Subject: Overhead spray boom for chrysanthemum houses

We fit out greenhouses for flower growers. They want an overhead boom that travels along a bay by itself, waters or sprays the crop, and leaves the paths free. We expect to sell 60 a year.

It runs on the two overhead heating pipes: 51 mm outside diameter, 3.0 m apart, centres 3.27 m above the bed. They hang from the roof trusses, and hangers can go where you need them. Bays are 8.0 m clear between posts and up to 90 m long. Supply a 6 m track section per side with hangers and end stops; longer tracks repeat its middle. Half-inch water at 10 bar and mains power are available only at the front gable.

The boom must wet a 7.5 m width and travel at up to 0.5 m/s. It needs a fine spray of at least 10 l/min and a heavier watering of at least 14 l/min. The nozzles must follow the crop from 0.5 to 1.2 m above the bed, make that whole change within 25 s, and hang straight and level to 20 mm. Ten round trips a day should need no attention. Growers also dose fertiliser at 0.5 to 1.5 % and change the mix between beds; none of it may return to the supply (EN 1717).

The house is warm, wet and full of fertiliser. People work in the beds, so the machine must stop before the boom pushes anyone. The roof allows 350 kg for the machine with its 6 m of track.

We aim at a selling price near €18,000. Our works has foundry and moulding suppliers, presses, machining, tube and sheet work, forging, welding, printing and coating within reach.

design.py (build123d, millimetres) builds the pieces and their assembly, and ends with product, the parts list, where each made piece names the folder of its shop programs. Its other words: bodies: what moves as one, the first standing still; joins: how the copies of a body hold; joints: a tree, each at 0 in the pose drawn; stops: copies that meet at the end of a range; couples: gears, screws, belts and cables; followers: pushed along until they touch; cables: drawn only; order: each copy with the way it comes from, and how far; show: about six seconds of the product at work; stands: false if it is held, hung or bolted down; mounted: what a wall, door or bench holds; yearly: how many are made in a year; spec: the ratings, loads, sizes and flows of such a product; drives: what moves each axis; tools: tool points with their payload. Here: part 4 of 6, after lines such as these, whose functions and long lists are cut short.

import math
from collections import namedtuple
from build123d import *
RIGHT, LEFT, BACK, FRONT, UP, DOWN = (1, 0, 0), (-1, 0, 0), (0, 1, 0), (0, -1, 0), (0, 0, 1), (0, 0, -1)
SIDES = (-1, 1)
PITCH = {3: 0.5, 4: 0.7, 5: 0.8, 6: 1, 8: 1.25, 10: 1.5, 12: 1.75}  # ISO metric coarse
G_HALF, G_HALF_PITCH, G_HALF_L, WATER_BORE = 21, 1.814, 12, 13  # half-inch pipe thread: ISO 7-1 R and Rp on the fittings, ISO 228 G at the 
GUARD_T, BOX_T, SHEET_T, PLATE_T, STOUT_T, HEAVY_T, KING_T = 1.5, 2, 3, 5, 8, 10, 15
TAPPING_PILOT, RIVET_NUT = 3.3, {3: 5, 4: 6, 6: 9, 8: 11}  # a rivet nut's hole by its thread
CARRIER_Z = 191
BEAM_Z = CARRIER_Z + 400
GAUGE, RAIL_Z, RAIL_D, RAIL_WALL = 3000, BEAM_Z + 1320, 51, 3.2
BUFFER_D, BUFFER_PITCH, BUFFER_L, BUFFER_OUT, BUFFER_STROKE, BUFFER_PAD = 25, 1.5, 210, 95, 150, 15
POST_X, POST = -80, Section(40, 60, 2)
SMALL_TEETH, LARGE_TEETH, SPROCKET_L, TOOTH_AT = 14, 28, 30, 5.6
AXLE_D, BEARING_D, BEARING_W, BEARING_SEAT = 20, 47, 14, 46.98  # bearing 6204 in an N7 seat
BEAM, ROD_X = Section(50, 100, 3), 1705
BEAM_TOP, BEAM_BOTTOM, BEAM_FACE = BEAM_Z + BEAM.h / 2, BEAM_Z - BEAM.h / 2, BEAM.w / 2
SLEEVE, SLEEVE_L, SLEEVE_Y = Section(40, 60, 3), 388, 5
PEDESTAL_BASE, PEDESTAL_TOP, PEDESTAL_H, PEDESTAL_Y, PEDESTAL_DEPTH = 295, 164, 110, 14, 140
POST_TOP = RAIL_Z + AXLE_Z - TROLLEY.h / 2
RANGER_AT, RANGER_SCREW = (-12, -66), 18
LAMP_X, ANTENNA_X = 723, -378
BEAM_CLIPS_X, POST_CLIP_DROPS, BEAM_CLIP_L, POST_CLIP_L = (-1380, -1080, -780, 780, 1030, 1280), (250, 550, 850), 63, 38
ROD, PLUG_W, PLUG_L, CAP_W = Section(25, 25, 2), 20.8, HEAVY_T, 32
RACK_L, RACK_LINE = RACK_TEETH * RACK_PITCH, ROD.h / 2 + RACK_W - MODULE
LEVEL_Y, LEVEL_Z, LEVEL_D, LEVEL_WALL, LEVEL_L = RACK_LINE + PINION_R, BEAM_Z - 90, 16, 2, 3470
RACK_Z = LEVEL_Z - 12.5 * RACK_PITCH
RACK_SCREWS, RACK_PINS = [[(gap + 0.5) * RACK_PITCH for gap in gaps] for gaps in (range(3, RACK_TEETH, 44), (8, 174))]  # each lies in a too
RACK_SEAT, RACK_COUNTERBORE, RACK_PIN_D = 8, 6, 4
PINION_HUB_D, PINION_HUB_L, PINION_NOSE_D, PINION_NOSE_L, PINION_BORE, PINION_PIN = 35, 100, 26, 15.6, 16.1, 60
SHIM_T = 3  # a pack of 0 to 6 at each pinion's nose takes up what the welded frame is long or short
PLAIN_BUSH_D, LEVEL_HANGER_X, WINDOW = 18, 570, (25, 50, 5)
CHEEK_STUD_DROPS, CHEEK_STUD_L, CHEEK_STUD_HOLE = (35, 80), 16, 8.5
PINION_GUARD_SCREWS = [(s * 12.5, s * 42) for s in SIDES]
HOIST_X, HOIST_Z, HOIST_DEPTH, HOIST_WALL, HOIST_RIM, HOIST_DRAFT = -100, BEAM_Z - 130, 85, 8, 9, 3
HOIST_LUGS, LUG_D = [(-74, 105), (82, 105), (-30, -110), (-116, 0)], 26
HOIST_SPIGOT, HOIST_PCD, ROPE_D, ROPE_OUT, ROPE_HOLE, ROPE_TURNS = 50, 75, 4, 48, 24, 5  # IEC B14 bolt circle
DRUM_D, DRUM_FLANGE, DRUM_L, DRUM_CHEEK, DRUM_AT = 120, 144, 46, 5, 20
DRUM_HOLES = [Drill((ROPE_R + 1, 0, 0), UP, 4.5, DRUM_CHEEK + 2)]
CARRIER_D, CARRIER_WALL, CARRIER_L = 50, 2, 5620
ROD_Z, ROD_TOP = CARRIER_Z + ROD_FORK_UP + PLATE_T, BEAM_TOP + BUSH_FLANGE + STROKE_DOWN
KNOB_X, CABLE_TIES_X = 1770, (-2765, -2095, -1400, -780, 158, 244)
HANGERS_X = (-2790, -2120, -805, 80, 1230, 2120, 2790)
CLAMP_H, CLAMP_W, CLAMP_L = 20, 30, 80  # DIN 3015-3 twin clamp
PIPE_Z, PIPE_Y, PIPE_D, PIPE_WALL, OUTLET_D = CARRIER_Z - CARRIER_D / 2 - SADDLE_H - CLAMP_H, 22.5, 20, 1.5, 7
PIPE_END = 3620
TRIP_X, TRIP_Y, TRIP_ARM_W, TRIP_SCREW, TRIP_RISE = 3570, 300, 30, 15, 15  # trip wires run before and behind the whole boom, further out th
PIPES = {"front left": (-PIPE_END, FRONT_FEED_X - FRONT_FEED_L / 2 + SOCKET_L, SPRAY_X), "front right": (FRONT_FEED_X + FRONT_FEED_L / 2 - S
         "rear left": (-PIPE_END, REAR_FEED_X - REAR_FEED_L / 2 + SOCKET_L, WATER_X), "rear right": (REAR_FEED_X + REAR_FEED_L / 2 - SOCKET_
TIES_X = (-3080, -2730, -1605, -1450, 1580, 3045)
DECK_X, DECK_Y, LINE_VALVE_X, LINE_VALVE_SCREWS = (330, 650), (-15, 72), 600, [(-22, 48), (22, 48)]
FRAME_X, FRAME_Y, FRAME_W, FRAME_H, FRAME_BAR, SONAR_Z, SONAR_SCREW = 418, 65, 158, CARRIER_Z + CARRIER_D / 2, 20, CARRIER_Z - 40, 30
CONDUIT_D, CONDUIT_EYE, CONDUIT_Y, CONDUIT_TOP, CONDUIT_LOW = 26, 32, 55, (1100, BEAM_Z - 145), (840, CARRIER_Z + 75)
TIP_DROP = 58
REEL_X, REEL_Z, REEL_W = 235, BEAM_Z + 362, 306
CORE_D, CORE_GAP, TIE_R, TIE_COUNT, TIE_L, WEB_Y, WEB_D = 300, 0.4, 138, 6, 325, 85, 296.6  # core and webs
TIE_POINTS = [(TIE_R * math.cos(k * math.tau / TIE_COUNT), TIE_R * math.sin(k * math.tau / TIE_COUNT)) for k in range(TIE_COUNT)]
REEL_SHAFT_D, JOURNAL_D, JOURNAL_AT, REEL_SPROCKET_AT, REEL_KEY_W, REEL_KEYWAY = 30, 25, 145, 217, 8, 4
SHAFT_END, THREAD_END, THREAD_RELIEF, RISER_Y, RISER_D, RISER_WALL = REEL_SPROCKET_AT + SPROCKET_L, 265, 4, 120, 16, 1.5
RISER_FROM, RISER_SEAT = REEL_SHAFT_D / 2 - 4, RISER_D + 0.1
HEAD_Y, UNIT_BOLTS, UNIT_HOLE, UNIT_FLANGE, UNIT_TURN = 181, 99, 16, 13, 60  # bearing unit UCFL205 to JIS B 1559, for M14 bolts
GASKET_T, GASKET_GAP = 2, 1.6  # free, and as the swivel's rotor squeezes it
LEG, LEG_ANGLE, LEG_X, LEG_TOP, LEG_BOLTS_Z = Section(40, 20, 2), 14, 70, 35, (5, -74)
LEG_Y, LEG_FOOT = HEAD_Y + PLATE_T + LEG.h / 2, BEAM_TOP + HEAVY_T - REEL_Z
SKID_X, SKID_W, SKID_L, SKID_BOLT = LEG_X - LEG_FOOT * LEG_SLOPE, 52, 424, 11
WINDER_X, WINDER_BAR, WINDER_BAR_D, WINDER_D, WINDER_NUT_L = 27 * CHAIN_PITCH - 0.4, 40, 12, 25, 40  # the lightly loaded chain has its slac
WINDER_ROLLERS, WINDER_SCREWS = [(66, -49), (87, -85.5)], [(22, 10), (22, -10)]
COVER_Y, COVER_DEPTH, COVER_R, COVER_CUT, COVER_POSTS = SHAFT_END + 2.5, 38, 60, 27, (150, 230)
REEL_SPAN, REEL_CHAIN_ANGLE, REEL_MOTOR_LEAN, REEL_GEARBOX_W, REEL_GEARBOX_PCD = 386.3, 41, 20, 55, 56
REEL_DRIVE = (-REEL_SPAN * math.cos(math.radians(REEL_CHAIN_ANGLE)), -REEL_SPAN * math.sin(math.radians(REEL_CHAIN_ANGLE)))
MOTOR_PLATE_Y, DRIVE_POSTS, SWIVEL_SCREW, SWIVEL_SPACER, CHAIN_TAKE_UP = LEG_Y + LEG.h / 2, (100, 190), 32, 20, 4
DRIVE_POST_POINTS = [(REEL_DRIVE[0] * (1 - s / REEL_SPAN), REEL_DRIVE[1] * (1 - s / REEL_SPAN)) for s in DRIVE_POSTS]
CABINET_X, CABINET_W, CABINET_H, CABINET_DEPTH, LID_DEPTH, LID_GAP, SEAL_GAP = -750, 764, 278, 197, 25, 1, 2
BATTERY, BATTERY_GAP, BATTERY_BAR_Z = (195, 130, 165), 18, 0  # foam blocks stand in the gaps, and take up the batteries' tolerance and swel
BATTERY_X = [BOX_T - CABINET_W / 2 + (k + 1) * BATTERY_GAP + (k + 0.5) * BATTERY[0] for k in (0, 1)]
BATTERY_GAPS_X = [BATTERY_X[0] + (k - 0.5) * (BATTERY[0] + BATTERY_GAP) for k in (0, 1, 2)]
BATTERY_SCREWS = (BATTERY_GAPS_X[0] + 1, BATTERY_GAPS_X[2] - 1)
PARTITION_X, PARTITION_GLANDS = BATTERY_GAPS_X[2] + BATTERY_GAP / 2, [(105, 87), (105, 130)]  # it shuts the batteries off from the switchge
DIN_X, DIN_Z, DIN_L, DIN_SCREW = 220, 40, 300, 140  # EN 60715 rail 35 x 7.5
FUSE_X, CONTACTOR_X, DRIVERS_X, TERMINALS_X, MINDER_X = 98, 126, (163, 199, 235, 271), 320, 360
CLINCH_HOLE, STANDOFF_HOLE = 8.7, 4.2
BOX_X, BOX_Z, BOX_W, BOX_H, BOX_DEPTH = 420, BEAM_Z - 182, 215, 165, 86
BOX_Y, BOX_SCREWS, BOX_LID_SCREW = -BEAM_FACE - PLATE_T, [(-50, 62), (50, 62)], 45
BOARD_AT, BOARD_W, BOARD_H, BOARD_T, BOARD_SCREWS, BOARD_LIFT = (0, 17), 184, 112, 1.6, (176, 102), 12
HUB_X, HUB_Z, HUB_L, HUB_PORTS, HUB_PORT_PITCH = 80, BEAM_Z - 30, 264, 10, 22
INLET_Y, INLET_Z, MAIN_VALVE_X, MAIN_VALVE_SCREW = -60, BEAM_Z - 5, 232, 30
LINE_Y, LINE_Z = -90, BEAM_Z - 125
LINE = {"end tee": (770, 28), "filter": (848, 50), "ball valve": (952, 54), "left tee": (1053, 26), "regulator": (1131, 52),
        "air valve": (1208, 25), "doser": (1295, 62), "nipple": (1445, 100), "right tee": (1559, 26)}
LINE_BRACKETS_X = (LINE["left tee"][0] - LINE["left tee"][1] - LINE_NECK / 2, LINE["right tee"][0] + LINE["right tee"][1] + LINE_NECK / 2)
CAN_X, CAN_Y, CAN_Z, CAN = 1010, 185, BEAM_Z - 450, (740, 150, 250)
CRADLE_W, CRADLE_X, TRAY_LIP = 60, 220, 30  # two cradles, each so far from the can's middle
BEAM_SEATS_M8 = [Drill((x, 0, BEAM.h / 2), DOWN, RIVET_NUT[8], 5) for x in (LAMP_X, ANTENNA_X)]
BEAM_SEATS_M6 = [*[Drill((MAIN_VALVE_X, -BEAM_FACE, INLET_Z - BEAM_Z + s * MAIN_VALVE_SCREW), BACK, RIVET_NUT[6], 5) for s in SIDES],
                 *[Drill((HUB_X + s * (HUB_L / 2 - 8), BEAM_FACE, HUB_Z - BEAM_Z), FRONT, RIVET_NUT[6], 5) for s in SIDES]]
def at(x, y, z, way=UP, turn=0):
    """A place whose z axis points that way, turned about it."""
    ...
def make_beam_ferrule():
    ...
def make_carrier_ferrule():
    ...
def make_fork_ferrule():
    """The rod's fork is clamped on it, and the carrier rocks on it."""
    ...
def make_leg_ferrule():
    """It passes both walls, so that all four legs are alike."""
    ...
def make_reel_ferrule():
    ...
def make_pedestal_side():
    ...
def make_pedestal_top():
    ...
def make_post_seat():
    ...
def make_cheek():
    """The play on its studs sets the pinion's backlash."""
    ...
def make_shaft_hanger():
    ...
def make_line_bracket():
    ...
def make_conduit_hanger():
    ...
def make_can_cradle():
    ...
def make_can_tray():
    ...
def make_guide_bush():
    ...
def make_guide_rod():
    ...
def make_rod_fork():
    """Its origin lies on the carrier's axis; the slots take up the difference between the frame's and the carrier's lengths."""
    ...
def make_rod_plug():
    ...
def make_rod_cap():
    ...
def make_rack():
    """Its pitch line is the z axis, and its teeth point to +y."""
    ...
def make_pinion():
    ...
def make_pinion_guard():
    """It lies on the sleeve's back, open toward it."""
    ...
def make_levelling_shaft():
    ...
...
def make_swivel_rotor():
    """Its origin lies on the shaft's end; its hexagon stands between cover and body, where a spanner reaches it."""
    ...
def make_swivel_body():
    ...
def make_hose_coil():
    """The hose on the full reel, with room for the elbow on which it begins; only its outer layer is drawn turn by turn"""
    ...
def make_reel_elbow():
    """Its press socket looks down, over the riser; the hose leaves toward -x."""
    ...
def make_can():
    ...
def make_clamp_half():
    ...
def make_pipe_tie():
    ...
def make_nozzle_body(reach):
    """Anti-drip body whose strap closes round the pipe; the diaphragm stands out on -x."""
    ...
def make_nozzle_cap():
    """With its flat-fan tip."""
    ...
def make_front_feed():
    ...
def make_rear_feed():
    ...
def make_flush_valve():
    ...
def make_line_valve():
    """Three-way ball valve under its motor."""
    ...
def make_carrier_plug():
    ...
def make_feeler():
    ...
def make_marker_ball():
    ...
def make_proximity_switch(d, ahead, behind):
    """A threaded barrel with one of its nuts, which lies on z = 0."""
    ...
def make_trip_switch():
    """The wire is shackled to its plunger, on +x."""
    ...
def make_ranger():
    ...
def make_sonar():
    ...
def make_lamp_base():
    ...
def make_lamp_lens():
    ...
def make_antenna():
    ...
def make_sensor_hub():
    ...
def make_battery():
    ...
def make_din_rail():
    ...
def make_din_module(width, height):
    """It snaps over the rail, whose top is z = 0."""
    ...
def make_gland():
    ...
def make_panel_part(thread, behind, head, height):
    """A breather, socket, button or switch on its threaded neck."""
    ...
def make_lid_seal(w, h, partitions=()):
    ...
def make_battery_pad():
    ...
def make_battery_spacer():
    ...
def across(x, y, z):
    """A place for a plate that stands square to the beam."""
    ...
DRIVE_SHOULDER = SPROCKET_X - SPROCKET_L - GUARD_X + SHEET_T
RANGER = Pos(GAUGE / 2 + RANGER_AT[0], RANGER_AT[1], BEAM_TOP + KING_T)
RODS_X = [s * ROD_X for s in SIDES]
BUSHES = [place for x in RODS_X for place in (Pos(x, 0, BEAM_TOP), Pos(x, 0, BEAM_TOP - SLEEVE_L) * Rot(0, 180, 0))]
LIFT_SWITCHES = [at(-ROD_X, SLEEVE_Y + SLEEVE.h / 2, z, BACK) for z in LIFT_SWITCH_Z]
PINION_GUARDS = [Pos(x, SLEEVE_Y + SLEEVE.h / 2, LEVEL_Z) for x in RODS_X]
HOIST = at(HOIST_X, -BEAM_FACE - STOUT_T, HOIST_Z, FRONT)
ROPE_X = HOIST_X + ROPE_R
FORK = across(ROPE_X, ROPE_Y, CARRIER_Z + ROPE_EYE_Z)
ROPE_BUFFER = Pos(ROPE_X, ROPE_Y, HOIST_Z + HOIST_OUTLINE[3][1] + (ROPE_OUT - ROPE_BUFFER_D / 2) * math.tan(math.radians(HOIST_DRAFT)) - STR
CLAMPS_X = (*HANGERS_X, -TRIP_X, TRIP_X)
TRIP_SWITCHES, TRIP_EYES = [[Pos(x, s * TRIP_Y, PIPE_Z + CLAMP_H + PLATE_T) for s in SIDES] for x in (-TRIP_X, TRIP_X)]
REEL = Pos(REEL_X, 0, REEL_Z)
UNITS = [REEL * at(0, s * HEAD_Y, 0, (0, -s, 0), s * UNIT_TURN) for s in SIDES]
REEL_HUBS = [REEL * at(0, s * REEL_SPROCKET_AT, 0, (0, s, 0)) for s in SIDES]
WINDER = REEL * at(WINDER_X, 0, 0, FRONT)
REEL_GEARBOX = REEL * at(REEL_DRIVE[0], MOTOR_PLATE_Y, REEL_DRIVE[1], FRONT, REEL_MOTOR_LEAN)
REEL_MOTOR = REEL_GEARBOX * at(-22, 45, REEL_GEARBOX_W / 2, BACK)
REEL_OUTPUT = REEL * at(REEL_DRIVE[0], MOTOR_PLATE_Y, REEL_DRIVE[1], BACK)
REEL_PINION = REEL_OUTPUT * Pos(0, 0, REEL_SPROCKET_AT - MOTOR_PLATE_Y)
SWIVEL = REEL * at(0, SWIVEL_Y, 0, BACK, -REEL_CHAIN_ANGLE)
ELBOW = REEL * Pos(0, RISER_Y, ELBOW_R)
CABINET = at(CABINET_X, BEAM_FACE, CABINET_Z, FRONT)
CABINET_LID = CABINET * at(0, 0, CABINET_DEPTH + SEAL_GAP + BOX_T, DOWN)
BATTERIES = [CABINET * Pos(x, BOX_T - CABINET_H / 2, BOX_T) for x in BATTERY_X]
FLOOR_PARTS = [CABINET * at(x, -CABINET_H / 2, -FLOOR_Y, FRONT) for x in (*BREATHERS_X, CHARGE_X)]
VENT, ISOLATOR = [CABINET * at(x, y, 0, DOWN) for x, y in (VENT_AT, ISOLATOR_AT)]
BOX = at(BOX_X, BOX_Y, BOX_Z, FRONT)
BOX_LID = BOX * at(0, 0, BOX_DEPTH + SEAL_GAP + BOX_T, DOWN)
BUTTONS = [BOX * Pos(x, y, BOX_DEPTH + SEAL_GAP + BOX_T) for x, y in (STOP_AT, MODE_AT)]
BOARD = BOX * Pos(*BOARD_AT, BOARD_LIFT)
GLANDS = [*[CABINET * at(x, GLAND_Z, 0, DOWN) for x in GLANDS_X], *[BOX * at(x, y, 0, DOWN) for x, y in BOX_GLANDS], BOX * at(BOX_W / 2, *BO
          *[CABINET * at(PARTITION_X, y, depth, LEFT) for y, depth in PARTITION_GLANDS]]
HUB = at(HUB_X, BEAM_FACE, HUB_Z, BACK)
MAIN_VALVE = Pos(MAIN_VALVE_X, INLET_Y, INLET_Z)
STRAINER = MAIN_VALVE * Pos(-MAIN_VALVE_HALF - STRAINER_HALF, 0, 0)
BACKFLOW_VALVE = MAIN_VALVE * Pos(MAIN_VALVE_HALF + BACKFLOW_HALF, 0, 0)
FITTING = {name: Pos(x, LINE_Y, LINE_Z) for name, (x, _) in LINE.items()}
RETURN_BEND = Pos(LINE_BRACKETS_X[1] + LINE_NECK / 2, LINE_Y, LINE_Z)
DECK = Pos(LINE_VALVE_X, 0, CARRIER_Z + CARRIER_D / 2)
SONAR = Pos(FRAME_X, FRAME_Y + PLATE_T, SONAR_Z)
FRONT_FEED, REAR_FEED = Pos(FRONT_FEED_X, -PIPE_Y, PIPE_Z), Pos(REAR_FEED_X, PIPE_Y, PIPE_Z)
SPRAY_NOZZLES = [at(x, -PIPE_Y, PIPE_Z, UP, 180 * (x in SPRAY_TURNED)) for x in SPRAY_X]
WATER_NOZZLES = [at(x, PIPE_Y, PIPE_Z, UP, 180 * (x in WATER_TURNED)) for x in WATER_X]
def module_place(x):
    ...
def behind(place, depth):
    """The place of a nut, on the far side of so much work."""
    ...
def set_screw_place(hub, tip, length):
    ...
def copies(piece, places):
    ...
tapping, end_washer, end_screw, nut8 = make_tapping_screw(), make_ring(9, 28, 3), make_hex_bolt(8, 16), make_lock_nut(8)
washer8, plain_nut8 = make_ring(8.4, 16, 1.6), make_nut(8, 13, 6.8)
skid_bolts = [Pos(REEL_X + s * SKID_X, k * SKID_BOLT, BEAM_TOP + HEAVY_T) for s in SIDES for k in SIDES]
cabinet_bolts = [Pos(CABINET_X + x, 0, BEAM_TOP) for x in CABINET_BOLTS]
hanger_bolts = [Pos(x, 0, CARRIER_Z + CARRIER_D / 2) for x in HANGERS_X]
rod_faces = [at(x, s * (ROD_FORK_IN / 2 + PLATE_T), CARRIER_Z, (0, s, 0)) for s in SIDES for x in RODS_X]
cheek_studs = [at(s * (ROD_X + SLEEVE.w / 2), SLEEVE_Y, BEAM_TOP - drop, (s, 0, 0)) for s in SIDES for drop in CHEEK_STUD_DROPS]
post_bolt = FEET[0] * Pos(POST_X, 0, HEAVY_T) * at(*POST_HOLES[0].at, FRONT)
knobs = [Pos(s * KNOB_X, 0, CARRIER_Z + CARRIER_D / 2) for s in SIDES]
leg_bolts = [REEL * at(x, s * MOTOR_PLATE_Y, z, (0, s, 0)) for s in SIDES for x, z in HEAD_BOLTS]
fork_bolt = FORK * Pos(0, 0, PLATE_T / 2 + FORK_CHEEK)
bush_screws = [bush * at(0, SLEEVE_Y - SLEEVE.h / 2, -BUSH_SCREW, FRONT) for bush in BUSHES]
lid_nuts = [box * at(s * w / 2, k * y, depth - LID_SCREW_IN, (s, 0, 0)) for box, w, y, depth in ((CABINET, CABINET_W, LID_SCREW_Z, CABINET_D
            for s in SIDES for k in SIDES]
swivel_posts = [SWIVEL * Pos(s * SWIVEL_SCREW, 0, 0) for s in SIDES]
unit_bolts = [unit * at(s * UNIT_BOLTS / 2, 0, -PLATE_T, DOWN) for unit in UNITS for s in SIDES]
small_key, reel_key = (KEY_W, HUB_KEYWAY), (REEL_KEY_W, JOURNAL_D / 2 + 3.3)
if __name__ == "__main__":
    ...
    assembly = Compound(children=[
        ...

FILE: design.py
        *copies(make_pedestal_side(), [at(-GAUGE / 2, y, BEAM_TOP, FRONT) for y in (-PEDESTAL_Y, PEDESTAL_Y + PLATE_T)]),  # Pedestal side
        Pos(-GAUGE / 2, 0, BEAM_TOP + PEDESTAL_H) * make_pedestal_top(),  # Pedestal top-1
        Pos(GAUGE / 2, 0, BEAM_TOP) * make_post_seat(),  # Post seat-1
        *copies(make_cheek(), [across(x, LEVEL_Y, LEVEL_Z) for x in (-ROD_X - SLEEVE.w / 2 - PLATE_T, ROD_X + SLEEVE.w / 2)]),  # Cheek
        *copies(make_weld_stud(), cheek_studs),  # Cheek stud
        *copies(make_ring(6.4, 18, 1.6), [stud * Pos(0, 0, PLATE_T) for stud in cheek_studs]),  # Cheek washer
        *copies(make_lock_nut(6), [stud * Pos(0, 0, PLATE_T + 1.6) for stud in cheek_studs]),  # Cheek nut
        *copies(make_shaft_hanger(), [across(s * LEVEL_HANGER_X + PLATE_T / 2 - STOUT_T, LEVEL_Y, LEVEL_Z) for s in SIDES]),  # Shaft hanger
        *copies(make_line_bracket(), [Pos(x, LINE_Y, BEAM_BOTTOM - PLATE_T) for x in LINE_BRACKETS_X]),  # Line bracket
        across(CONDUIT_TOP[0], CONDUIT_Y, CONDUIT_TOP[1]) * make_conduit_hanger(),  # Conduit hanger-1
        *copies(make_can_cradle(), [Pos(CAN_X + s * CRADLE_X, 0, BEAM_BOTTOM) for s in SIDES]),  # Can cradle
        Pos(CAN_X, CAN_Y, CAN_Z) * make_can_tray(),  # Can tray-1
        *copies(make_ring(8, RIVET_NUT[8], 16), [*[Pos(0, 0, BEAM_Z) * at(*hole.at, hole.along) for hole in BEAM_SEATS_M8], *[behind(place, 0) for place in (post_bolt, *knobs)]]),  # Large rivet nut
        *copies(make_ring(6, RIVET_NUT[6], 14), [Pos(0, 0, BEAM_Z) * at(*hole.at, hole.along) for hole in BEAM_SEATS_M6]),  # Small rivet nut
        *copies(make_cable_clip(BEAM_CLIP_L), [at(x, BEAM_FACE, BEAM_TOP - BEAM_CLIP_L, LEFT) for x in BEAM_CLIPS_X]),  # Beam cable clip
        *copies(make_cable_clip(POST_CLIP_L), [Pos(s * GAUGE / 2 + POST_X - POST_CLIP_L / 2 + 1, POST.h / 2, POST_TOP - drop) for s in SIDES for drop in POST_CLIP_DROPS]),  # Post cable clip
        HOIST * Pos(0, 0, -STOUT_T) * make_hoist_plate(),  # Hoist plate-1
        BOX * Pos(0, 0, -PLATE_T) * make_box_hanger(),  # Box hanger-1
        RANGER * make_ranger(),  # Range sensor-1
        *copies(make_cap_screw(5, 20), [RANGER * at(s * RANGER_SCREW, 0, -KING_T, DOWN) for s in SIDES]),  # Range sensor screw
        Pos(LAMP_X, 0, BEAM_TOP) * make_lamp_base(),  # Lamp base-1
        Pos(LAMP_X, 0, BEAM_TOP) * make_lamp_lens(),  # Lamp lens-1
        Pos(ANTENNA_X, 0, BEAM_TOP) * make_antenna(),  # Antenna-1
        HUB * make_sensor_hub(),  # Sensor hub-1
        *copies(make_cap_screw(6, 30), [HUB * Pos(s * (HUB_L / 2 - 8), 0, 20) for s in SIDES]),  # Sensor hub screw

        *copies(make_guide_bush(), BUSHES),  # Guide bush
        *copies(make_ring(4.3, 9, 0.8), bush_screws),  # Bush washer
        *copies(make_button_screw(4, 12), [place * Pos(0, 0, 0.8) for place in bush_screws]),  # Bush screw
        *copies(make_guide_rod(), [Pos(x, 0, ROD_Z) for x in RODS_X]),  # Guide rod
        *copies(make_rod_plug(), [Pos(x, 0, ROD_TOP) for x in RODS_X]),  # Rod plug
        *copies(make_rod_fork(), [Pos(x, 0, CARRIER_Z) for x in RODS_X]),  # Rod fork
        *copies(make_ring(3, RIVET_NUT[3], 9), [at(x, ROD.h / 2, RACK_Z + z, FRONT) for x in RODS_X for z in RACK_SCREWS]),  # Rack rivet nut
        *copies(make_rack(), [Pos(x, RACK_LINE, RACK_Z) for x in RODS_X]),  # Rack
        *copies(make_cap_screw(3, 16), [at(x, ROD.h / 2 + RACK_SEAT, RACK_Z + z, BACK) for x in RODS_X for z in RACK_SCREWS]),  # Rack screw
        *copies(make_ring(2.4, RACK_PIN_D, 16), [at(x, ROD.h / 2 - 5, RACK_Z + z, BACK) for x in RODS_X for z in RACK_PINS]),  # Rack pin
        *copies(make_rod_cap(), [Pos(x, 0, ROD_TOP) for x in RODS_X]),  # Rod cap
        *copies(make_button_screw(8, 20), [Pos(x, 0, ROD_TOP + PLATE_T) for x in RODS_X]),  # Rod cap screw
        *copies(make_flanged_bush(LEVEL_D + 0.1, PLAIN_BUSH_D + 0.06, PLATE_T, 24, 1), [*[at(s * (ROD_X + SLEEVE.w / 2), LEVEL_Y, LEVEL_Z, (-s, 0, 0)) for s in SIDES], *[at(s * LEVEL_HANGER_X + PLATE_T / 2, LEVEL_Y, LEVEL_Z, RIGHT) for s in SIDES], *[REEL * at(WINDER_X, s * HEAD_Y, 0, (0, -s, 0)) for s in SIDES]]),  # Plain bush
        *copies(make_pinion(), [at(s * ROD_X, LEVEL_Y, LEVEL_Z, (s, 0, 0)) for s in SIDES]),  # Pinion
        *copies(make_ring(LEVEL_D + 0.2, PINION_NOSE_D, SHIM_T), [at(s * (ROD_X + PINION_NOSE_L), LEVEL_Y, LEVEL_Z, (s, 0, 0)) for s in SIDES]),  # Pinion shim
        Pos(0, LEVEL_Y, LEVEL_Z) * make_levelling_shaft(),  # Levelling shaft-1
        *copies(make_shaft_plug(), [at(s * LEVEL_L / 2, LEVEL_Y, LEVEL_Z, (s, 0, 0)) for s in SIDES]),  # Shaft plug
        *copies(make_ring(3, 5, PINION_HUB_D), [at(s * (ROD_X - PINION_PIN), LEVEL_Y - PINION_HUB_D / 2, LEVEL_Z, BACK) for s in SIDES]),  # Pinion pin
        *copies(make_pinion_guard(), PINION_GUARDS),  # Pinion guard
        *copies(make_board_screw(), [guard * at(x, SHEET_T, z, BACK) for guard in PINION_GUARDS for x, z in PINION_GUARD_SCREWS]),  # Pinion guard screw
        *copies(make_proximity_switch(12, 40, 4), LIFT_SWITCHES),  # Lift switch
        HOIST * make_hoist_housing(),  # Hoist housing-1
        HOIST * Pos(0, 0, HOIST_DEPTH) * make_hoist_motor(),  # Hoist motor-1
        HOIST * at(0, 0, HOIST_DEPTH, DOWN) * make_output_shaft(50, HOIST_DEPTH - DRUM_AT - DRUM_L, DRUM_L - 1),  # Hoist output-1
        *copies(make_button_screw(6, 20), [HOIST * at(x, y, HOIST_DEPTH - HOIST_WALL - 1, DOWN) for x, y in HOIST_SCREWS]),  # Hoist motor screw
        HOIST * Pos(0, 0, DRUM_AT) * make_rope_drum(),  # Rope drum-1
        HOIST * at(*DRUM_HOLES[0].at[:2], DRUM_AT, DOWN) * make_ring(ROPE_D, 8, 10),  # Rope stop-1
        *copies(make_cap_screw(6, 16), [HOIST * Pos(x, y, HOIST_RIM) for x, y in HOIST_LUGS]),  # Hoist screw
        ROPE_BUFFER * make_rope_buffer(),  # Rope buffer-1

        Pos(0, 0, CARRIER_Z) * make_carrier(),  # Carrier-1
        *copies(make_saddle(), [Pos(x, 0, PIPE_Z + CLAMP_H) for x in HANGERS_X]),  # Saddle
        *copies(make_carrier_ferrule(), hanger_bolts),  # Carrier ferrule
        *copies(make_fork_ferrule(), [face * Pos(0, 0, -PLATE_T) for face in rod_faces[:2]]),  # Fork ferrule
        *copies(washer8, rod_faces),  # Rod washer
        *copies(make_hex_bolt(8, 80), [face * Pos(0, 0, 1.6) for face in rod_faces[:2]]),  # Rod bolt
        *copies(nut8, [face * Pos(0, 0, 1.6) for face in rod_faces[2:]]),  # Rod nut
        *copies(make_star_knob(), knobs),  # Star knob
        *copies(make_cable_tie(), [Pos(x, 0, CARRIER_Z) for x in CABLE_TIES_X]),  # Cable tie
        *copies(make_clamp_half(), [at(x, 0, PIPE_Z, way) for way in (UP, DOWN) for x in CLAMPS_X]),  # Clamp half
        *copies(make_hex_bolt(8, 130), hanger_bolts),  # Hanger bolt
        *copies(end_washer, [at(x, 0, PIPE_Z - CLAMP_H, DOWN) for x in CLAMPS_X]),  # Clamp washer
        *copies(nut8, [at(x, 0, PIPE_Z - CLAMP_H - 3, DOWN) for x in CLAMPS_X]),  # Hanger nut
        Pos(PIPES["front left"][0], -PIPE_Y, PIPE_Z) * make_front_left_pipe(),  # Front left pipe-1
        Pos(PIPES["front right"][0], -PIPE_Y, PIPE_Z) * make_front_right_pipe(),  # Front right pipe-1
        Pos(PIPES["rear left"][0], PIPE_Y, PIPE_Z) * make_rear_left_pipe(),  # Rear left pipe-1
        Pos(PIPES["rear right"][0], PIPE_Y, PIPE_Z) * make_rear_right_pipe(),  # Rear right pipe-1
        FRONT_FEED * make_front_feed(),  # Front feed-1
        REAR_FEED * make_rear_feed(),  # Rear feed-1
        *copies(make_flush_valve(), [at(s * PIPE_END, y, PIPE_Z, (s, 0, 0), 180 * (s > 0)) for y in (-PIPE_Y, PIPE_Y) for s in SIDES]),  # Flush valve
        *copies(make_trip_arm(), [Pos(s * TRIP_X, 0, PIPE_Z + CLAMP_H) for s in SIDES]),  # Trip arm
        *copies(make_hex_bolt(8, 60), [Pos(s * TRIP_X, 0, PIPE_Z + CLAMP_H + PLATE_T) for s in SIDES]),  # Trip arm bolt
        *copies(make_trip_switch(), TRIP_SWITCHES),  # Trip switch
        *copies(make_button_screw(5, 12), [switch * at(0, s * TRIP_SCREW, -PLATE_T, DOWN) for switch in TRIP_SWITCHES for s in SIDES]),  # Trip switch screw
        *copies(make_eye_bolt(), TRIP_EYES),  # Trip eye
        *copies(nut8, [behind(eye, PLATE_T) for eye in TRIP_EYES]),  # Trip eye nut
        *copies(make_nozzle_body(48), SPRAY_NOZZLES),  # Spray nozzle body
        *copies(make_nozzle_body(32), WATER_NOZZLES),  # Water nozzle body
        *copies(make_nozzle_cap(), [body * Pos(0, 0, 2 - TIP_DROP) for body in SPRAY_NOZZLES]),  # Spray tip
        *copies(make_nozzle_cap(), [body * Pos(0, 0, 2 - TIP_DROP) for body in WATER_NOZZLES]),  # Water tip
        *copies(make_pipe_tie(), [Pos(x, 0, PIPE_Z) for x in TIES_X]),  # Pipe tie
        across(ROPE_X - PLATE_T / 2, 0, CARRIER_Z) * make_rope_lug(),  # Rope lug-1
        across(CONDUIT_LOW[0], 0, CARRIER_Z) * make_conduit_lug(),  # Conduit lug-1
        *copies(make_snap_bushing(CONDUIT_D + 0.5, CONDUIT_EYE, PLATE_T), [at(x + PLATE_T, CONDUIT_Y, z, RIGHT) for x, z in (CONDUIT_TOP, CONDUIT_LOW)]),  # Conduit bushing
        FORK * make_rope_fork(),  # Rope fork-1
        fork_bolt * make_hex_bolt(8, 25),  # Fork bolt-1
        behind(fork_bolt, PLATE_T + 2 * FORK_CHEEK) * nut8,  # Fork nut-1
        DECK * make_valve_deck(),  # Valve deck-1
        at(FRAME_X, FRAME_Y + PLATE_T, CARRIER_Z + CARRIER_D / 2, FRONT) * make_sonar_frame(),  # Sonar frame-1
        SONAR * make_sonar(),  # Height sensor-1
        *copies(make_button_screw(6, 12), [SONAR * at(s * SONAR_SCREW, -PLATE_T, 0, FRONT) for s in SIDES]),  # Height sensor screw
        DECK * Pos(0, 0, SHEET_T) * make_line_valve(),  # Line valve-1
        *copies(make_button_screw(6, 10), [DECK * at(x, y, 0, DOWN) for x, y in LINE_VALVE_SCREWS]),  # Line valve screw
        *copies(make_carrier_plug(), [at(s * CARRIER_L / 2, 0, CARRIER_Z, (s, 0, 0)) for s in SIDES]),  # Carrier plug
        at(-CARRIER_L / 2 - 5, 0, CARRIER_Z, LEFT, 180) * make_feeler(),  # Feeler-1
        at(CARRIER_L / 2 + 5, 0, CARRIER_Z, RIGHT) * make_marker_ball(),  # Marker ball-1

        *copies(make_skid(), [Pos(REEL_X + s * SKID_X, 0, BEAM_TOP) for s in SIDES]),  # Skid
        *copies(make_beam_ferrule(), [*[behind(bolt, BEAM.h + HEAVY_T) for bolt in skid_bolts], *cabinet_bolts]),  # Beam ferrule
        *copies(make_hex_bolt(8, 120), skid_bolts),  # Skid bolt
        *copies(nut8, [behind(bolt, BEAM.h + HEAVY_T) for bolt in skid_bolts]),  # Skid nut
        *copies(make_reel_leg(), [REEL * at(s * SKID_X, k * LEG_Y, LEG_FOOT, UP, 180 * (s < 0)) * Rot(0, -LEG_ANGLE, 0) for s in SIDES for k in SIDES]),  # Reel leg
        REEL * at(0, MOTOR_PLATE_Y + PLATE_T, 0, FRONT) * make_motor_plate(),  # Motor plate-1
        *copies(make_head_plate(), [REEL * at(0, y, 0, FRONT) for y in (-HEAD_Y, HEAD_Y + PLATE_T)]),  # Head plate
        *copies(make_leg_ferrule(), leg_bolts),  # Leg ferrule
        *copies(washer8, leg_bolts),  # Leg washer
        *copies(make_hex_bolt(8, 40), [bolt * Pos(0, 0, 1.6) for bolt in leg_bolts]),  # Leg bolt
        *copies(nut8, [behind(bolt, LEG.h + PLATE_T) for bolt in leg_bolts]),  # Leg nut
        *copies(make_unit_housing(), UNITS),  # Reel bearing housing
        *copies(make_unit_ring(), UNITS),  # Reel bearing ring
        *copies(make_hex_bolt(14, 40), unit_bolts),  # Reel bearing bolt
        *copies(make_ring(15, 28, 2.5), [behind(bolt, PLATE_T + UNIT_FLANGE) for bolt in unit_bolts]),  # Reel bearing washer
        *copies(make_lock_nut(14), [behind(bolt, PLATE_T + UNIT_FLANGE + 2.5) for bolt in unit_bolts]),  # Reel bearing nut
        REEL * at(0, 0, 0, BACK) * make_reel_shaft(),  # Reel shaft-1
        *copies(make_reel_web(), [REEL * at(0, s * WEB_Y, 0, (0, s, 0)) for s in SIDES]),  # Reel web
        REEL * at(0, 0, 0, BACK) * make_reel_core(),  # Reel core-1
        REEL * Pos(0, RISER_Y, RISER_FROM) * make_riser(),  # Riser-1
        ELBOW * make_reel_elbow(),  # Reel elbow-1
        *copies(make_reel_flange(), [REEL * at(0, s * REEL_W / 2, 0, (0, s, 0)) for s in SIDES]),  # Reel flange
        *copies(make_reel_ferrule(), [REEL * at(x, REEL_W / 2, z, BACK) for x, z in TIE_POINTS]),  # Reel ferrule
        *copies(make_tie_rod(), [REEL * at(x, TIE_L / 2, z, BACK) for x, z in TIE_POINTS]),  # Tie rod
        *copies(make_dome_nut(), [REEL * at(x, s * (REEL_W / 2 + GUARD_T), z, (0, s, 0)) for s in SIDES for x, z in TIE_POINTS]),  # Dome nut
        REEL * at(0, 0, 0, BACK) * make_hose_coil(),  # Supply hose-1
        *copies(make_key(REEL_KEY_W, 7), [hub * Pos(JOURNAL_D / 2 - REEL_KEYWAY, 0, SPROCKET_L / 2) for hub in REEL_HUBS]),  # Reel key
        REEL_HUBS[0] * make_sprocket(SMALL_TEETH, JOURNAL_D, reel_key, set_screw=True),  # Reel front sprocket-1
        REEL_HUBS[1] * make_sprocket(LARGE_TEETH, JOURNAL_D, reel_key, set_screw=True),  # Reel rear sprocket-1
        *copies(make_set_screw(8), [set_screw_place(hub, JOURNAL_D / 2, 8) for hub in REEL_HUBS]),  # Reel set screw
        REEL_GEARBOX * make_reel_gearbox(),  # Reel gearbox-1
        REEL_MOTOR * make_dc_motor(76, 165, 105),  # Reel motor-1
        REEL_OUTPUT * make_output_shaft(42, REEL_SPROCKET_AT - MOTOR_PLATE_Y, SPROCKET_L, tapped=False),  # Reel output-1
        *copies(make_button_screw(6, 16), [REEL_GEARBOX * at(x, y, -PLATE_T, DOWN) for x, y in REEL_GEARBOX_SCREWS]),  # Reel gearbox screw
        REEL_PINION * make_sprocket(SMALL_TEETH, AXLE_D, small_key, set_screw=True),  # Reel motor sprocket-1
        WINDER * Pos(0, 0, REEL_SPROCKET_AT) * make_sprocket(SMALL_TEETH, LEVEL_D, set_screw=True),  # Winder sprocket-1
        *copies(make_set_screw(10), [set_screw_place(REEL_PINION, AXLE_D / 2, 10), set_screw_place(WINDER * Pos(0, 0, REEL_SPROCKET_AT), LEVEL_D / 2 - 1, 10)]),  # Sprocket set screw
        REEL * at(REEL_DRIVE[0], REEL_SPROCKET_AT + TOOTH_AT, REEL_DRIVE[1], FRONT, REEL_CHAIN_ANGLE) * make_chain(SMALL_TEETH, LARGE_TEETH, REEL_SPAN),  # Reel chain-1
        REEL * at(0, -REEL_SPROCKET_AT - TOOTH_AT, 0, FRONT) * make_chain(SMALL_TEETH, SMALL_TEETH, WINDER_X),  # Winder chain-1
        WINDER * make_winder_screw(),  # Winder screw-1
        WINDER * make_winder_nut(),  # Winder nut-1
        WINDER * Pos(WINDER_BAR, 0, 0) * make_winder_bar(),  # Winder bar-1
        *copies(make_button_screw(6, 16), [WINDER * at(WINDER_BAR, 0, s * (HEAD_Y + PLATE_T), (0, 0, s)) for s in SIDES]),  # Winder bar screw
        WINDER * Pos(0, 0, WINDER_NUT_L / 2) * make_winder_cheek(),  # Winder cheek-1
        *copies(make_button_screw(5, 12), [WINDER * Pos(x, z, WINDER_NUT_L / 2 + PLATE_T) for x, z in WINDER_SCREWS]),  # Winder cheek screw
        *copies(make_long_standoff(), [REEL * at(x, -HEAD_Y - PLATE_T, 0, FRONT) for x in COVER_POSTS]),  # Long standoff
        REEL * at(0, -COVER_FACE, 0, BACK) * make_winder_cover(),  # Winder cover-1
        *copies(make_cap_screw(5, 70), [REEL * at(x, -COVER_FACE, 0, FRONT) for x in COVER_POSTS]),  # Winder cover screw
        *copies(make_short_standoff(), [REEL * at(x, MOTOR_PLATE_Y + PLATE_T, z, BACK) for x, z in DRIVE_POST_POINTS]),  # Short standoff
        REEL * at(REEL_DRIVE[0], COVER_FACE, REEL_DRIVE[1], FRONT, REEL_CHAIN_ANGLE) * make_drive_cover(),  # Drive cover-1
        *copies(make_cap_screw(5, 45), [REEL * at(x, COVER_FACE, z, BACK) for x, z in DRIVE_POST_POINTS]),  # Drive cover screw
        SWIVEL * make_swivel_body(),  # Swivel body-1
        REEL * at(0, THREAD_END, 0, BACK) * make_swivel_rotor(),  # Swivel rotor-1
        REEL * at(0, THREAD_END + (GASKET_GAP - GASKET_T) / 2, 0, BACK) * make_ring(WATER_BORE, 18.5, GASKET_T),  # Swivel gasket-1
        *copies(make_ring(4.3, 8, SWIVEL_SPACER), [place * Pos(0, 0, -SWIVEL_SPACER) for place in swivel_posts]),  # Swivel spacer
        *copies(make_button_screw(4, 30), [place * Pos(0, 0, 3) for place in swivel_posts]),  # Swivel screw

        MAIN_VALVE * make_main_valve(),  # Main valve-1
        *copies(make_button_screw(6, 16), [at(MAIN_VALVE_X, -BEAM_FACE - 4, INLET_Z + s * MAIN_VALVE_SCREW, FRONT) for s in SIDES]),  # Main valve screw
        STRAINER * make_strainer(),  # Strainer-1
        BACKFLOW_VALVE * make_backflow_valve(),  # Backflow valve-1
        BACKFLOW_VALVE * at(BACKFLOW_HALF, 0, 0, RIGHT) * make_hose_union(UNION_L),  # Hose union-1
        *copies(make_line_clip(), [Pos(x, LINE_Y, LINE_Z) for x in LINE_BRACKETS_X]),  # Line clip
        *copies(plain_nut8, [at(x, LINE_Y, z, way) for z, way in ((BEAM_BOTTOM - PLATE_T, DOWN), (BEAM_BOTTOM, UP)) for x in LINE_BRACKETS_X]),  # Line clip nut
        RETURN_BEND * make_return_bend(),  # Return bend-1
        *copies(make_bypass_tee(), [FITTING["left tee"], FITTING["right tee"]]),  # Bypass tee
        FITTING["nipple"] * make_nipple(),  # Nipple-1
        FITTING["doser"] * make_doser(),  # Doser-1
        FITTING["doser"] * make_doser_stem(),  # Doser stem-1
        FITTING["air valve"] * make_air_valve(),  # Air valve-1
        FITTING["regulator"] * make_regulator(),  # Regulator-1
        FITTING["ball valve"] * make_ball_valve(),  # Ball valve-1
        FITTING["filter"] * make_filter_head(),  # Filter head-1
        FITTING["filter"] * make_filter_bowl(),  # Filter bowl-1
        FITTING["end tee"] * make_end_tee(),  # End tee-1
        Pos(CAN_X, CAN_Y, CAN_Z + GUARD_T) * make_can(),  # Can-1

        CABINET * make_cabinet(),  # Cabinet-1
        *copies(make_cabinet_end(), [CABINET * at(x, 0, 0, LEFT) for x in (BOX_T - CABINET_W / 2, CABINET_W / 2)]),  # Cabinet end
        CABINET * at(PARTITION_X + BOX_T, 0, 0, LEFT) * make_partition(),  # Partition-1
        *copies(make_hex_bolt(8, 120), cabinet_bolts),  # Cabinet bolt
        *copies(make_ring(8.4, 25, 3), [behind(bolt, BEAM.h + BOX_T) for bolt in cabinet_bolts]),  # Cabinet washer
        *copies(nut8, [behind(bolt, BEAM.h + BOX_T + 3) for bolt in cabinet_bolts]),  # Cabinet nut
        *copies(make_blind_clinch_nut(), [CABINET * at(x, y, 0, DOWN) for x, y in CLINCH_POINTS]),  # Clinch nut
        *copies(make_battery(), BATTERIES),  # Battery
        *copies(make_battery_spacer(), [CABINET * Pos(x, BOX_T - CABINET_H / 2, 25) for x in BATTERY_GAPS_X]),  # Battery spacer
        CABINET * at(0, 0, BOX_T + BATTERY[1] + SHEET_T, DOWN) * make_battery_bar(),  # Battery bar-1
        CABINET * Pos(sum(BATTERY_X) / 2, BATTERY_LIP_Z, BATTERY[1] - SHEET_T) * make_battery_pad(),  # Battery pad-1
        *copies(make_cap_screw(6, 140), [CABINET * Pos(x, BATTERY_BAR_Z, BOX_T + BATTERY[1] + SHEET_T) for x in BATTERY_SCREWS]),  # Battery screw
        CABINET * Pos(DIN_X, DIN_Z, BOX_T) * make_din_rail(),  # DIN rail-1
        *copies(make_button_screw(6, 8), [CABINET * Pos(DIN_X + s * DIN_SCREW, DIN_Z, BOX_T + 1) for s in SIDES]),  # DIN rail screw

        module_place(FUSE_X) * make_din_module(18, 68),  # Main breaker-1
        module_place(CONTACTOR_X) * make_din_module(36, 72),  # Contactor-1
        *copies(make_din_module(35, 96), [module_place(x) for x in DRIVERS_X]),  # Motor driver
        module_place(TERMINALS_X) * make_din_module(60, 48),  # Terminal block-1
        module_place(MINDER_X) * make_din_module(18, 68),  # Battery minder-1
        ISOLATOR * make_panel_part(22, 42, 36, 30),  # Isolator-1
        *copies(make_gland(), GLANDS),  # Gland
        *copies(make_panel_part(16, 13, 40, 24), FLOOR_PARTS[:2]),  # Breather
        FLOOR_PARTS[2] * make_panel_part(16, 24, 30, 26),  # Charging socket-1
        VENT * make_panel_part(16, 13, 24, 16),  # Vent-1
        *copies(make_nut(16, 24, 8), [behind(place, BOX_T) for place in [*GLANDS, *FLOOR_PARTS, VENT]]),  # Gland nut
        *copies(make_closed_rivet_nut(), [*lid_nuts, *[place * Pos(0, 0, COVER_FACE - SWIVEL_Y) for place in swivel_posts]]),  # Closed rivet nut
        *copies(make_button_screw(4, 10), [place * Pos(0, 0, LID_GAP + BOX_T) for place in lid_nuts]),  # Lid screw
        CABINET_LID * make_cabinet_lid(),  # Cabinet lid-1
        CABINET_LID * Pos(0, 0, BOX_T) * make_lid_seal(CABINET_W, CABINET_H, [PARTITION_X + BOX_T / 2]),  # Cabinet seal-1
        BOX * make_control_box(),  # Control box-1
        *copies(make_ring(5.3, 12, 2.5), [BOX * Pos(x, y, BOX_T) for x, y in BOX_SCREWS]),  # Control box washer
        *copies(make_button_screw(5, 10), [BOX * Pos(x, y, BOX_T + 2.5) for x, y in BOX_SCREWS]),  # Control box screw
        *copies(make_ring(3, STANDOFF_HOLE, BOARD_LIFT), [BOARD * Pos(x, y, -BOARD_LIFT) for x, y in BOARD_POINTS]),  # Board standoff
        BOARD * make_controller_board(),  # Controller board-1
        *copies(make_board_screw(), [BOARD * Pos(x, y, BOARD_T) for x, y in BOARD_POINTS]),  # Board screw
        BOX_LID * make_control_lid(),  # Control lid-1
        BOX_LID * Pos(0, 0, BOX_T) * make_lid_seal(BOX_W, BOX_H),  # Control seal-1
        BUTTONS[0] * make_panel_part(22, 42, 32, 28),  # Stop button-1
        BUTTONS[1] * make_panel_part(22, 42, 18, 22),  # Mode switch-1
        *copies(make_nut(22, 26, 6), [behind(button, BOX_T) for button in (*BUTTONS, ISOLATOR)]),  # Button nut
    ])


# ---------------------------------------------------------------- pieces

STAINLESS, STEEL, SHEET_ALLOY = "stainless steel 304", "mild steel S235", "aluminium 5052-H32"
BLACK, BLUE, RAIL_PAINT, CABINET_PAINT, BOX_PAINT = "black plastic", "#1469b4 paint", "#cdbb86 paint", "#8fa39d paint", "#a39560 paint"


def made(material, finish, *names):
    return {name: {"folder": name.lower().replace(" ", "_"), "material": material, "finish": finish} for name in names}


def standard(sizes):
    """Fasteners are stainless, grade A2."""
    return {name: {"bought": size, **({} if size.startswith(("BEARING", "GLAND")) else {"material": STAINLESS, "finish": STAINLESS})} for size, names in sizes.items() for name in names.split(", ")}


def unit(what, finish, grams, *threads, material=None):
    return {"bought": what, "finish": finish, "grams": grams, **({"threads": list(threads)} if threads else {}), **({"material": material} if material else {})}


def thread(male, d, start, way, length, pitch=None):
    return {"male": male, "d": d, "pitch": pitch or PITCH[d], "from": list(start), "to": list(Vector(start) + Vector(way) * length)}


def port_threads(half, left, right):
    return [thread(bool(end), G_HALF, (s * (half + end), 0, 0), (-s, 0, 0), G_HALF_L + 2 * (not end), G_HALF_PITCH) for s, end in zip(SIDES, (left, right)) if end is not None]


def line_threads(name):
    return port_threads(LINE[name][1], *ENDS[name])


def set_screw_thread(shaft):
    return thread(False, 6, (-HUB_D / 2, 0, SET_SCREW_Z), RIGHT, (HUB_D - shaft) / 2)


TRAVEL_GEARMOTOR = "worm gear motor 24 V DC 180 W, 3000 rpm, 25:1, with 0.2 Nm spring brake and Hall encoder, IP55"
REEL_GEARMOTOR = "worm gear motor 24 V DC 150 W, 1500 rpm, 20:1, not self-locking, with spring brake and Hall encoder, IP55"
HOIST_GEARMOTOR = "planetary gear motor 24 V DC 120 W, 1800 rpm, 216:1, with spring brake and Hall encoder, IP55"
WINDER_UNIT, SWIVEL_UNIT = "self-reversing lead screw 25 x 19 with its nut", "rotary union G1/2, 20 bar, FKM seals"
DOSER_UNIT, FILTER_UNIT, LAMP_UNIT = "water-driven dosing pump 0.2 to 2 %, 2.5 m3/h, PN10, Rp1/2", "line filter Rp1/2, 140 mesh", "LED beacon 24 V 3 W"
BUFFER_UNIT = "hydraulic buffer with return spring, M25x1.5, stroke 150, 400 N, 60 J"
LONG_STUD, SHORT_STUD = thread(True, 8, (0, 0, 0), DOWN, 16), thread(True, 8, (0, 0, 0), DOWN, 12)
NECK_16, NECK_22 = thread(True, 16, (0, 0, 0), DOWN, 12, 1.5), thread(True, 22, (0, 0, 0), DOWN, 12, 1.5)
NOZZLE_THREAD, TIP_THREAD = thread(True, 17, (0, 0, -TIP_DROP - 4), UP, 10, 1.337), thread(False, 17, (0, 0, 0), DOWN, 6, 1.337)  # G3/8

PIECES = {
    **made("mild steel S355", RAIL_PAINT, "Rail"),
    **made(STEEL, RAIL_PAINT, "Rail hook", "Rail shoe", "Rail end", "Hose cradle", "Dock arm"),
    **made(STAINLESS, STAINLESS, "Trolley tube", "Trolley end", "Right trolley end", "Bearing spacer", "Axle ring", "Motor bracket", "Bracket arm", "Front guard", "Rear guard", "Keeper", "Sheave arm",
           "Left post", "Right post", "Post foot", "Foot boss", "Beam", "Sleeve", "Brace", "Pedestal side", "Pedestal top", "Post seat", "Cheek", "Shaft hanger", "Line bracket",
           "Conduit hanger", "Can cradle", "Hoist plate", "Box hanger", "Guide rod", "Rod plug", "Rod fork", "Rod cap", "Levelling shaft", "Carrier", "Front left pipe",
           "Front right pipe", "Rear left pipe", "Rear right pipe", "Rope lug", "Conduit lug", "Valve deck", "Sonar frame", "Skid", "Reel leg", "Motor plate", "Head plate",
           "Reel shaft", "Reel web", "Reel core", "Riser", "Reel flange", "Winder bar", "Winder cheek", "Long standoff", "Short standoff", "Winder cover", "Drive cover", "Battery bar",
           "Sheave shelf", "Shelf packer", "Can tray", "Trolley ferrule", "Bracket ferrule", "Beam ferrule", "Carrier ferrule", "Leg ferrule", "Reel ferrule", "Fork ferrule", "Sleeve collar"),
    **made("stainless steel 303", "stainless steel", "Axle"),
    **made("PA6", "#e6dcc3 plastic", "Wheel", "Turning sheave"),
    **made("acetal (POM)", "white plastic", "Guide roller"),
    **made("acetal (POM)", BLACK, "Hose roller", "Pinion"),
    **made("acetal (POM)", "grey plastic", "Guide bush"),
    **made("PA12", BLACK, "Pinion guard"),
    **made("HDPE", "#23222e plastic", "Sheave"),
    **made("aluminium 6061-T6", "aluminium", "Pivot block", "Saddle", "Rope drum", "Bearing housing", "Rack", "Trip arm"),
    **made("aluminium 6061-T6", "black paint", "Pivot pad"),
    **made("aluminium A356", "#8e9ba0 paint", "Hoist housing"),
    **made(SHEET_ALLOY, CABINET_PAINT, "Cabinet", "Cabinet end", "Cabinet lid", "Partition"),
    **made(SHEET_ALLOY, BOX_PAINT, "Control box", "Control lid"),
    **made("FR4", "green", "Controller board"),
    **standard({  # screws and pins that end in a tapped hole or a plain nut are set with medium threadlocker; the bearings are stainless and sealed, 2RS
        "BEARING 6204": "Bearing outer ring, Bearing inner ring", "ISO4017 M8x16": "End screw, Post bolt", "ISO4017 M8x20": "Pad bolt", "ISO4017 M8x25": "Fork bolt",
        "ISO4017 M8x40": "Leg bolt", "ISO4017 M8x55": "Housing bolt", "ISO4017 M8x60": "Keeper bolt, Trip arm bolt", "ISO4017 M8x80": "Rod bolt", "ISO4017 M8x100": "Bracket bolt",
        "ISO4017 M8x120": "Skid bolt, Cabinet bolt", "ISO4017 M8x130": "Hanger bolt", "ISO4017 M14x40": "Reel bearing bolt",
        "ISO7040 M8": "Bracket nut, Keeper nut, Fork nut, Hanger nut, Skid nut, Leg nut, Cabinet nut, Rod nut, Trip eye nut", "ISO7040 M6": "Cheek nut", "ISO7040 M14": "Reel bearing nut",
        "ISO4032 M8": "Roller nut, Line clip nut", "ISO4035 M8": "Roller jam nut", "ISO4035 M12": "Sheave nut", "ISO4035 M16x1.5": "Gland nut", "DIN1587 M8": "Dome nut",
        "ISO4762 M3x16": "Rack screw", "ISO4762 M4x20": "Hook switch screw", "ISO4762 M5x16": "Dock screw",
        "ISO4762 M5x20": "Range sensor screw", "ISO4762 M5x45": "Drive cover screw", "ISO4762 M5x70": "Winder cover screw", "ISO4762 M6x16": "Hoist screw", "ISO4762 M6x30": "Sensor hub screw",
        "ISO4762 M6x80": "Gearbox screw", "ISO4762 M6x140": "Battery screw", "ISO4762 M12x55": "King screw",
        "ISO7380 M4x10": "Lid screw", "ISO7380 M4x12": "Bush screw", "ISO7380 M4x30": "Swivel screw", "ISO7380 M5x10": "Control box screw", "ISO7380 M5x12": "Winder cheek screw, Trip switch screw",
        "ISO7380 M6x8": "DIN rail screw", "ISO7380 M6x10": "Line valve screw", "ISO7380 M6x12": "Height sensor screw", "ISO7380 M6x16": "Reel gearbox screw, Winder bar screw, Main valve screw",
        "ISO7380 M6x20": "Hoist motor screw", "ISO7380 M8x20": "Rod cap screw", "ISO7045 M3x6": "Board screw, Pinion guard screw", "ISO4026 M6x8": "Reel set screw", "ISO4026 M6x10": "Sprocket set screw",
        "ROD M8x325": "Tie rod", "TAPPING 4.2x9.5": "Guard screw, Collector screw",
        "ISO7089 M4": "Bush washer", "ISO7089 M8": "Leg washer, Rod washer", "ISO7089 M14": "Reel bearing washer",
        "STANDOFF M3x12": "Board standoff", "GLAND M16": "Gland"}),
    "End washer": unit("washer ISO 7094 M8, A2", STAINLESS, 13, material=STAINLESS),
    "Clamp washer": unit("washer ISO 7094 M8, A2", STAINLESS, 13, material=STAINLESS),
    "Post washer": unit("washer ISO 7094 M8, A2", STAINLESS, 13, material=STAINLESS),
    "Housing washer": unit("washer ISO 7093 M8, A2", STAINLESS, 6, material=STAINLESS),
    "Cheek washer": unit("washer ISO 7093 M6, A2", STAINLESS, 3, material=STAINLESS),
    "Cheek stud": unit("weld stud ISO 13918 PT M6x16, A2", STAINLESS, 4, thread(True, 6, (0, 0, CHEEK_STUD_L), DOWN, CHEEK_STUD_L - 1), material=STAINLESS),
    "King washer": unit("wedge-lock washer pair M12, A4", STAINLESS, 3, material="stainless steel 316"),
    "Cabinet washer": unit("sealing washer 8.4 x 25, A2 with bonded EPDM", STAINLESS, 6, material=STAINLESS),
    "Control box washer": unit("sealing washer 5.3 x 12, A2 with bonded EPDM", STAINLESS, 1, material=STAINLESS),
    "Clinch nut": unit("blind self-clinching nut M6, A2", STAINLESS, 4, thread(False, 6, (0, 0, -1.4), UP, 11.4), material=STAINLESS),
    "Closed rivet nut": unit("closed-end rivet nut M4, flat head, A2", STAINLESS, 2, thread(False, 4, (0, 0, LID_GAP), DOWN, 11.5), material=STAINLESS),
    "Rack rivet nut": unit("knurled rivet nut M3, flush head, A2", STAINLESS, 1, thread(False, 3, (0, 0, 0), UP, 9), material=STAINLESS),
    "Small rivet nut": unit("knurled rivet nut M6, flush head, A2", STAINLESS, 4, thread(False, 6, (0, 0, 0), UP, 14), material=STAINLESS),
    "Large rivet nut": unit("knurled rivet nut M8, flush head, A2", STAINLESS, 6, thread(False, 8, (0, 0, 0), UP, 16), material=STAINLESS),
    "Swivel spacer": unit("nylon spacer 4.3 x 8 x 20", "white plastic", 1, material="PA6"),
    "Beam cable clip": unit("self-adhesive flat cable clip 63", "grey plastic", 4, material="PA6"),
    "Post cable clip": unit("self-adhesive flat cable clip 38", "grey plastic", 3, material="PA6"),
    "Rope stop": unit("swaged end stop for 4 mm wire rope, A4", STAINLESS, 3, material="stainless steel 316"),
    "Rope buffer": unit("rubber stopper 40 on a swaged stop for 4 mm wire rope", "black rubber", 30, material="rubber EPDM"),
    "Cable tie": unit("cable tie 8 x 200, UV-proof", BLACK, 3, material="PA6"),
    "Star knob": unit("star knob 40 with M8 stud", BLACK, 30, thread(True, 8, (0, 0, 0), DOWN, 14)),  # they clamp a curtain or other attachment on the carrier
    "Trip eye": unit("eye bolt M8, A2", STAINLESS, 35, thread(True, 8, (0, 0, 0), DOWN, 18), material=STAINLESS),
    "Reel elbow": unit("press elbow 16 with hose tail and crimp sleeve", STAINLESS, 90, material="stainless steel 316"),
    "Vent": unit("membrane vent M16, IP67", "dark grey plastic", 8, NECK_16),
    "Axle key": unit("parallel key DIN 6885 A 6x6x22", STAINLESS, 6, material=STAINLESS),
    "Reel key": unit("parallel key DIN 6885 A 8x7x22", STAINLESS, 9, material=STAINLESS),
    "Pinion pin": unit("spring pin ISO 8752 5x35", STAINLESS, 3, material="stainless spring steel 301"),
    "Rack pin": unit("spring pin ISO 8752 4x16", STAINLESS, 1, material="stainless spring steel 301"),
    "Foot pin": unit("spring pin ISO 8752 10x55", STAINLESS, 21, material="stainless spring steel 301"),
    "Pinion shim": unit("pack of nylon shim washers 16 x 26, 0.5 each", "white plastic", 1, material="PA6"),
    "Roller pin": unit("shoulder screw ISO 7379 10x40 M8", STAINLESS, 40, thread(True, 8, (0, 0, 0), DOWN, 13), material=STAINLESS),
    "Sheave pin": unit("shoulder screw ISO 7379 16x40 M12", STAINLESS, 115, thread(True, 12, (0, 0, 0), DOWN, 18), material=STAINLESS),
    "Plain bush": unit("polymer flange bearing 16x18x6", "dark grey plastic", 1, material="PA6-GF30"),
    "Conduit bushing": unit("snap bushing 32 x 26", BLACK, 4, material="PA6"),
    "Shaft plug": unit("ribbed tube insert 16", BLACK, 2, material="LDPE"),
    "Rope fork": unit("swage fork terminal for 4 mm wire rope, A4", STAINLESS, 45, material="stainless steel 316"),
    "Boss cap": unit("ribbed tube insert 80x40", BLACK, 25, material="LDPE"),
    "Carrier plug": unit("threaded tube insert 50, M8", BLACK, 35, thread(False, 8, (0, 0, 5), DOWN, 19), material="PA6"),
    "Feeler": unit("whisker limit switch 24 V 2 A, break contact, whisker 210, M8", "#6e5a48 paint", 70, LONG_STUD),
    "Marker ball": unit("marker ball 52 on a stem, M8", "white plastic", 45, LONG_STUD),
    "Buffer": unit(BUFFER_UNIT, "blackened steel", 450, thread(True, BUFFER_D, (0, 0, BUFFER_OUT), DOWN, BUFFER_L, BUFFER_PITCH)),
    "Buffer rod": unit(BUFFER_UNIT, "chrome", 90),
    "Buffer nut": unit("thin nut M25x1.5", "zinc steel", 25, thread(False, BUFFER_D, (0, 0, 0), UP, 8, BUFFER_PITCH)),
    "Wheel sprocket": unit("sprocket 08B-1, 14 teeth, bore 20", STAINLESS, 270, material=STAINLESS),
    "Drive sprocket": unit("double sprocket for two 08B-1 chains, 14 teeth, bore 20", STAINLESS, 290, material=STAINLESS),
    "Reel front sprocket": unit("sprocket 08B-1, 14 teeth, bore 25", STAINLESS, 230, set_screw_thread(JOURNAL_D), material=STAINLESS),
    "Reel rear sprocket": unit("sprocket 08B-1, 28 teeth, bore 25", STAINLESS, 800, set_screw_thread(JOURNAL_D), material=STAINLESS),
    "Reel motor sprocket": unit("sprocket 08B-1, 14 teeth, bore 20, with set screw", STAINLESS, 270, set_screw_thread(AXLE_D), material=STAINLESS),
    "Winder sprocket": unit("sprocket 08B-1, 14 teeth, bore 16", STAINLESS, 300, set_screw_thread(LEVEL_D), material=STAINLESS),
    "Front chain": unit("stainless roller chain 08B-1, 74 links", "steel", 640),
    "Rear chain": unit("stainless roller chain 08B-1, 48 links", "steel", 410),
    "Reel chain": unit("stainless roller chain 08B-1, 82 links", "steel", 700),
    "Winder chain": unit("stainless roller chain 08B-1, 68 links", "steel", 590),
    "Travel gearbox": unit(TRAVEL_GEARMOTOR, "#b9b08e paint", 1800),
    "Travel motor": unit(TRAVEL_GEARMOTOR, BLUE, 3000),
    "Travel output": unit(TRAVEL_GEARMOTOR, "steel", 400, thread(False, 8, (0, 0, DRIVE_SHOULDER + SPROCKET_L - 1), DOWN, 18)),
    "Reel gearbox": unit(REEL_GEARMOTOR, BLUE, 950, *[thread(False, 6, (x, y, 0), UP, 14) for x, y in REEL_GEARBOX_SCREWS]),
    "Reel motor": unit(REEL_GEARMOTOR, BLUE, 2400),
    "Reel output": unit(REEL_GEARMOTOR, "steel", 330),
    "Hoist motor": unit(HOIST_GEARMOTOR, "#2b2c3c paint", 5500, *[thread(False, 6, (x, y, 0), UP, 14) for x, y in HOIST_SCREWS]),
    "Hoist output": unit(HOIST_GEARMOTOR, "steel", 420, thread(False, 8, (0, 0, HOIST_DEPTH - DRUM_AT - 1), DOWN, 18)),
    "Reel bearing housing": unit("flange bearing unit UCFL205, stainless", STAINLESS, 480),
    "Reel bearing ring": unit("flange bearing unit UCFL205, stainless", STAINLESS, 140),
    "Winder screw": unit(WINDER_UNIT, STAINLESS, 1400, material=STAINLESS),
    "Winder nut": unit(WINDER_UNIT, "bronze", 650, *[thread(False, 5, (x, y, WINDER_NUT_L / 2), DOWN, 12) for x, y in WINDER_SCREWS], material="phosphor bronze"),
    "Swivel body": unit(SWIVEL_UNIT, "brass", 420),
    "Swivel rotor": unit(SWIVEL_UNIT, STAINLESS, 110, thread(False, G_HALF, (0, 0, -12), UP, 12, G_HALF_PITCH)),
    "Swivel gasket": unit("flat gasket for G1/2, 13 x 18.5 x 2, FKM", "black rubber", 1, material="rubber FKM"),
    "Supply hose": unit("spray hose 13 x 19, 20 bar, coil of 100 m", "black rubber", 20000, material="rubber EPDM"),
    "Feed union": unit("bulkhead hose tail G1/2 x 13 with crimp sleeve", "brass", 110, thread(True, G_HALF, (0, 0, 0), DOWN, FEED_THREAD, G_HALF_PITCH)),
    # The fittings have taper threads, and are set upright in anaerobic pipe sealant, which seals at any angle
    "Hose union": unit("hose union R1/2 x 13 with crimp sleeve", "dark grey plastic", 40, thread(True, G_HALF, (0, 0, 0), DOWN, G_HALF_L, G_HALF_PITCH)),
    "Main valve": unit("solenoid valve Rp1/2 with pressure-reducing pilot, 16 bar in, 5 bar out, 24 V 8 W, closed without power", "#1c2a40 plastic", 420, *port_threads(MAIN_VALVE_HALF, 0, 0)),
    "Backflow valve": unit("backflow preventer EN 1717 type CA, R1/2 x Rp1/2, 10 bar", "dark grey plastic", 180, *port_threads(BACKFLOW_HALF, G_HALF_L, 0)),
    "Line clip": unit("two-screw pipe clip 21 with M8 stud, A2", STAINLESS, 70, thread(True, 8, (0, 0, LINE_STUD), DOWN, LINE_STUD - 24), material=STAINLESS),
    "Strainer": unit("brass filter R1/2, 200 mesh, with drain", "#7a5538 paint", 520, *port_threads(STRAINER_HALF, None, G_HALF_L)),
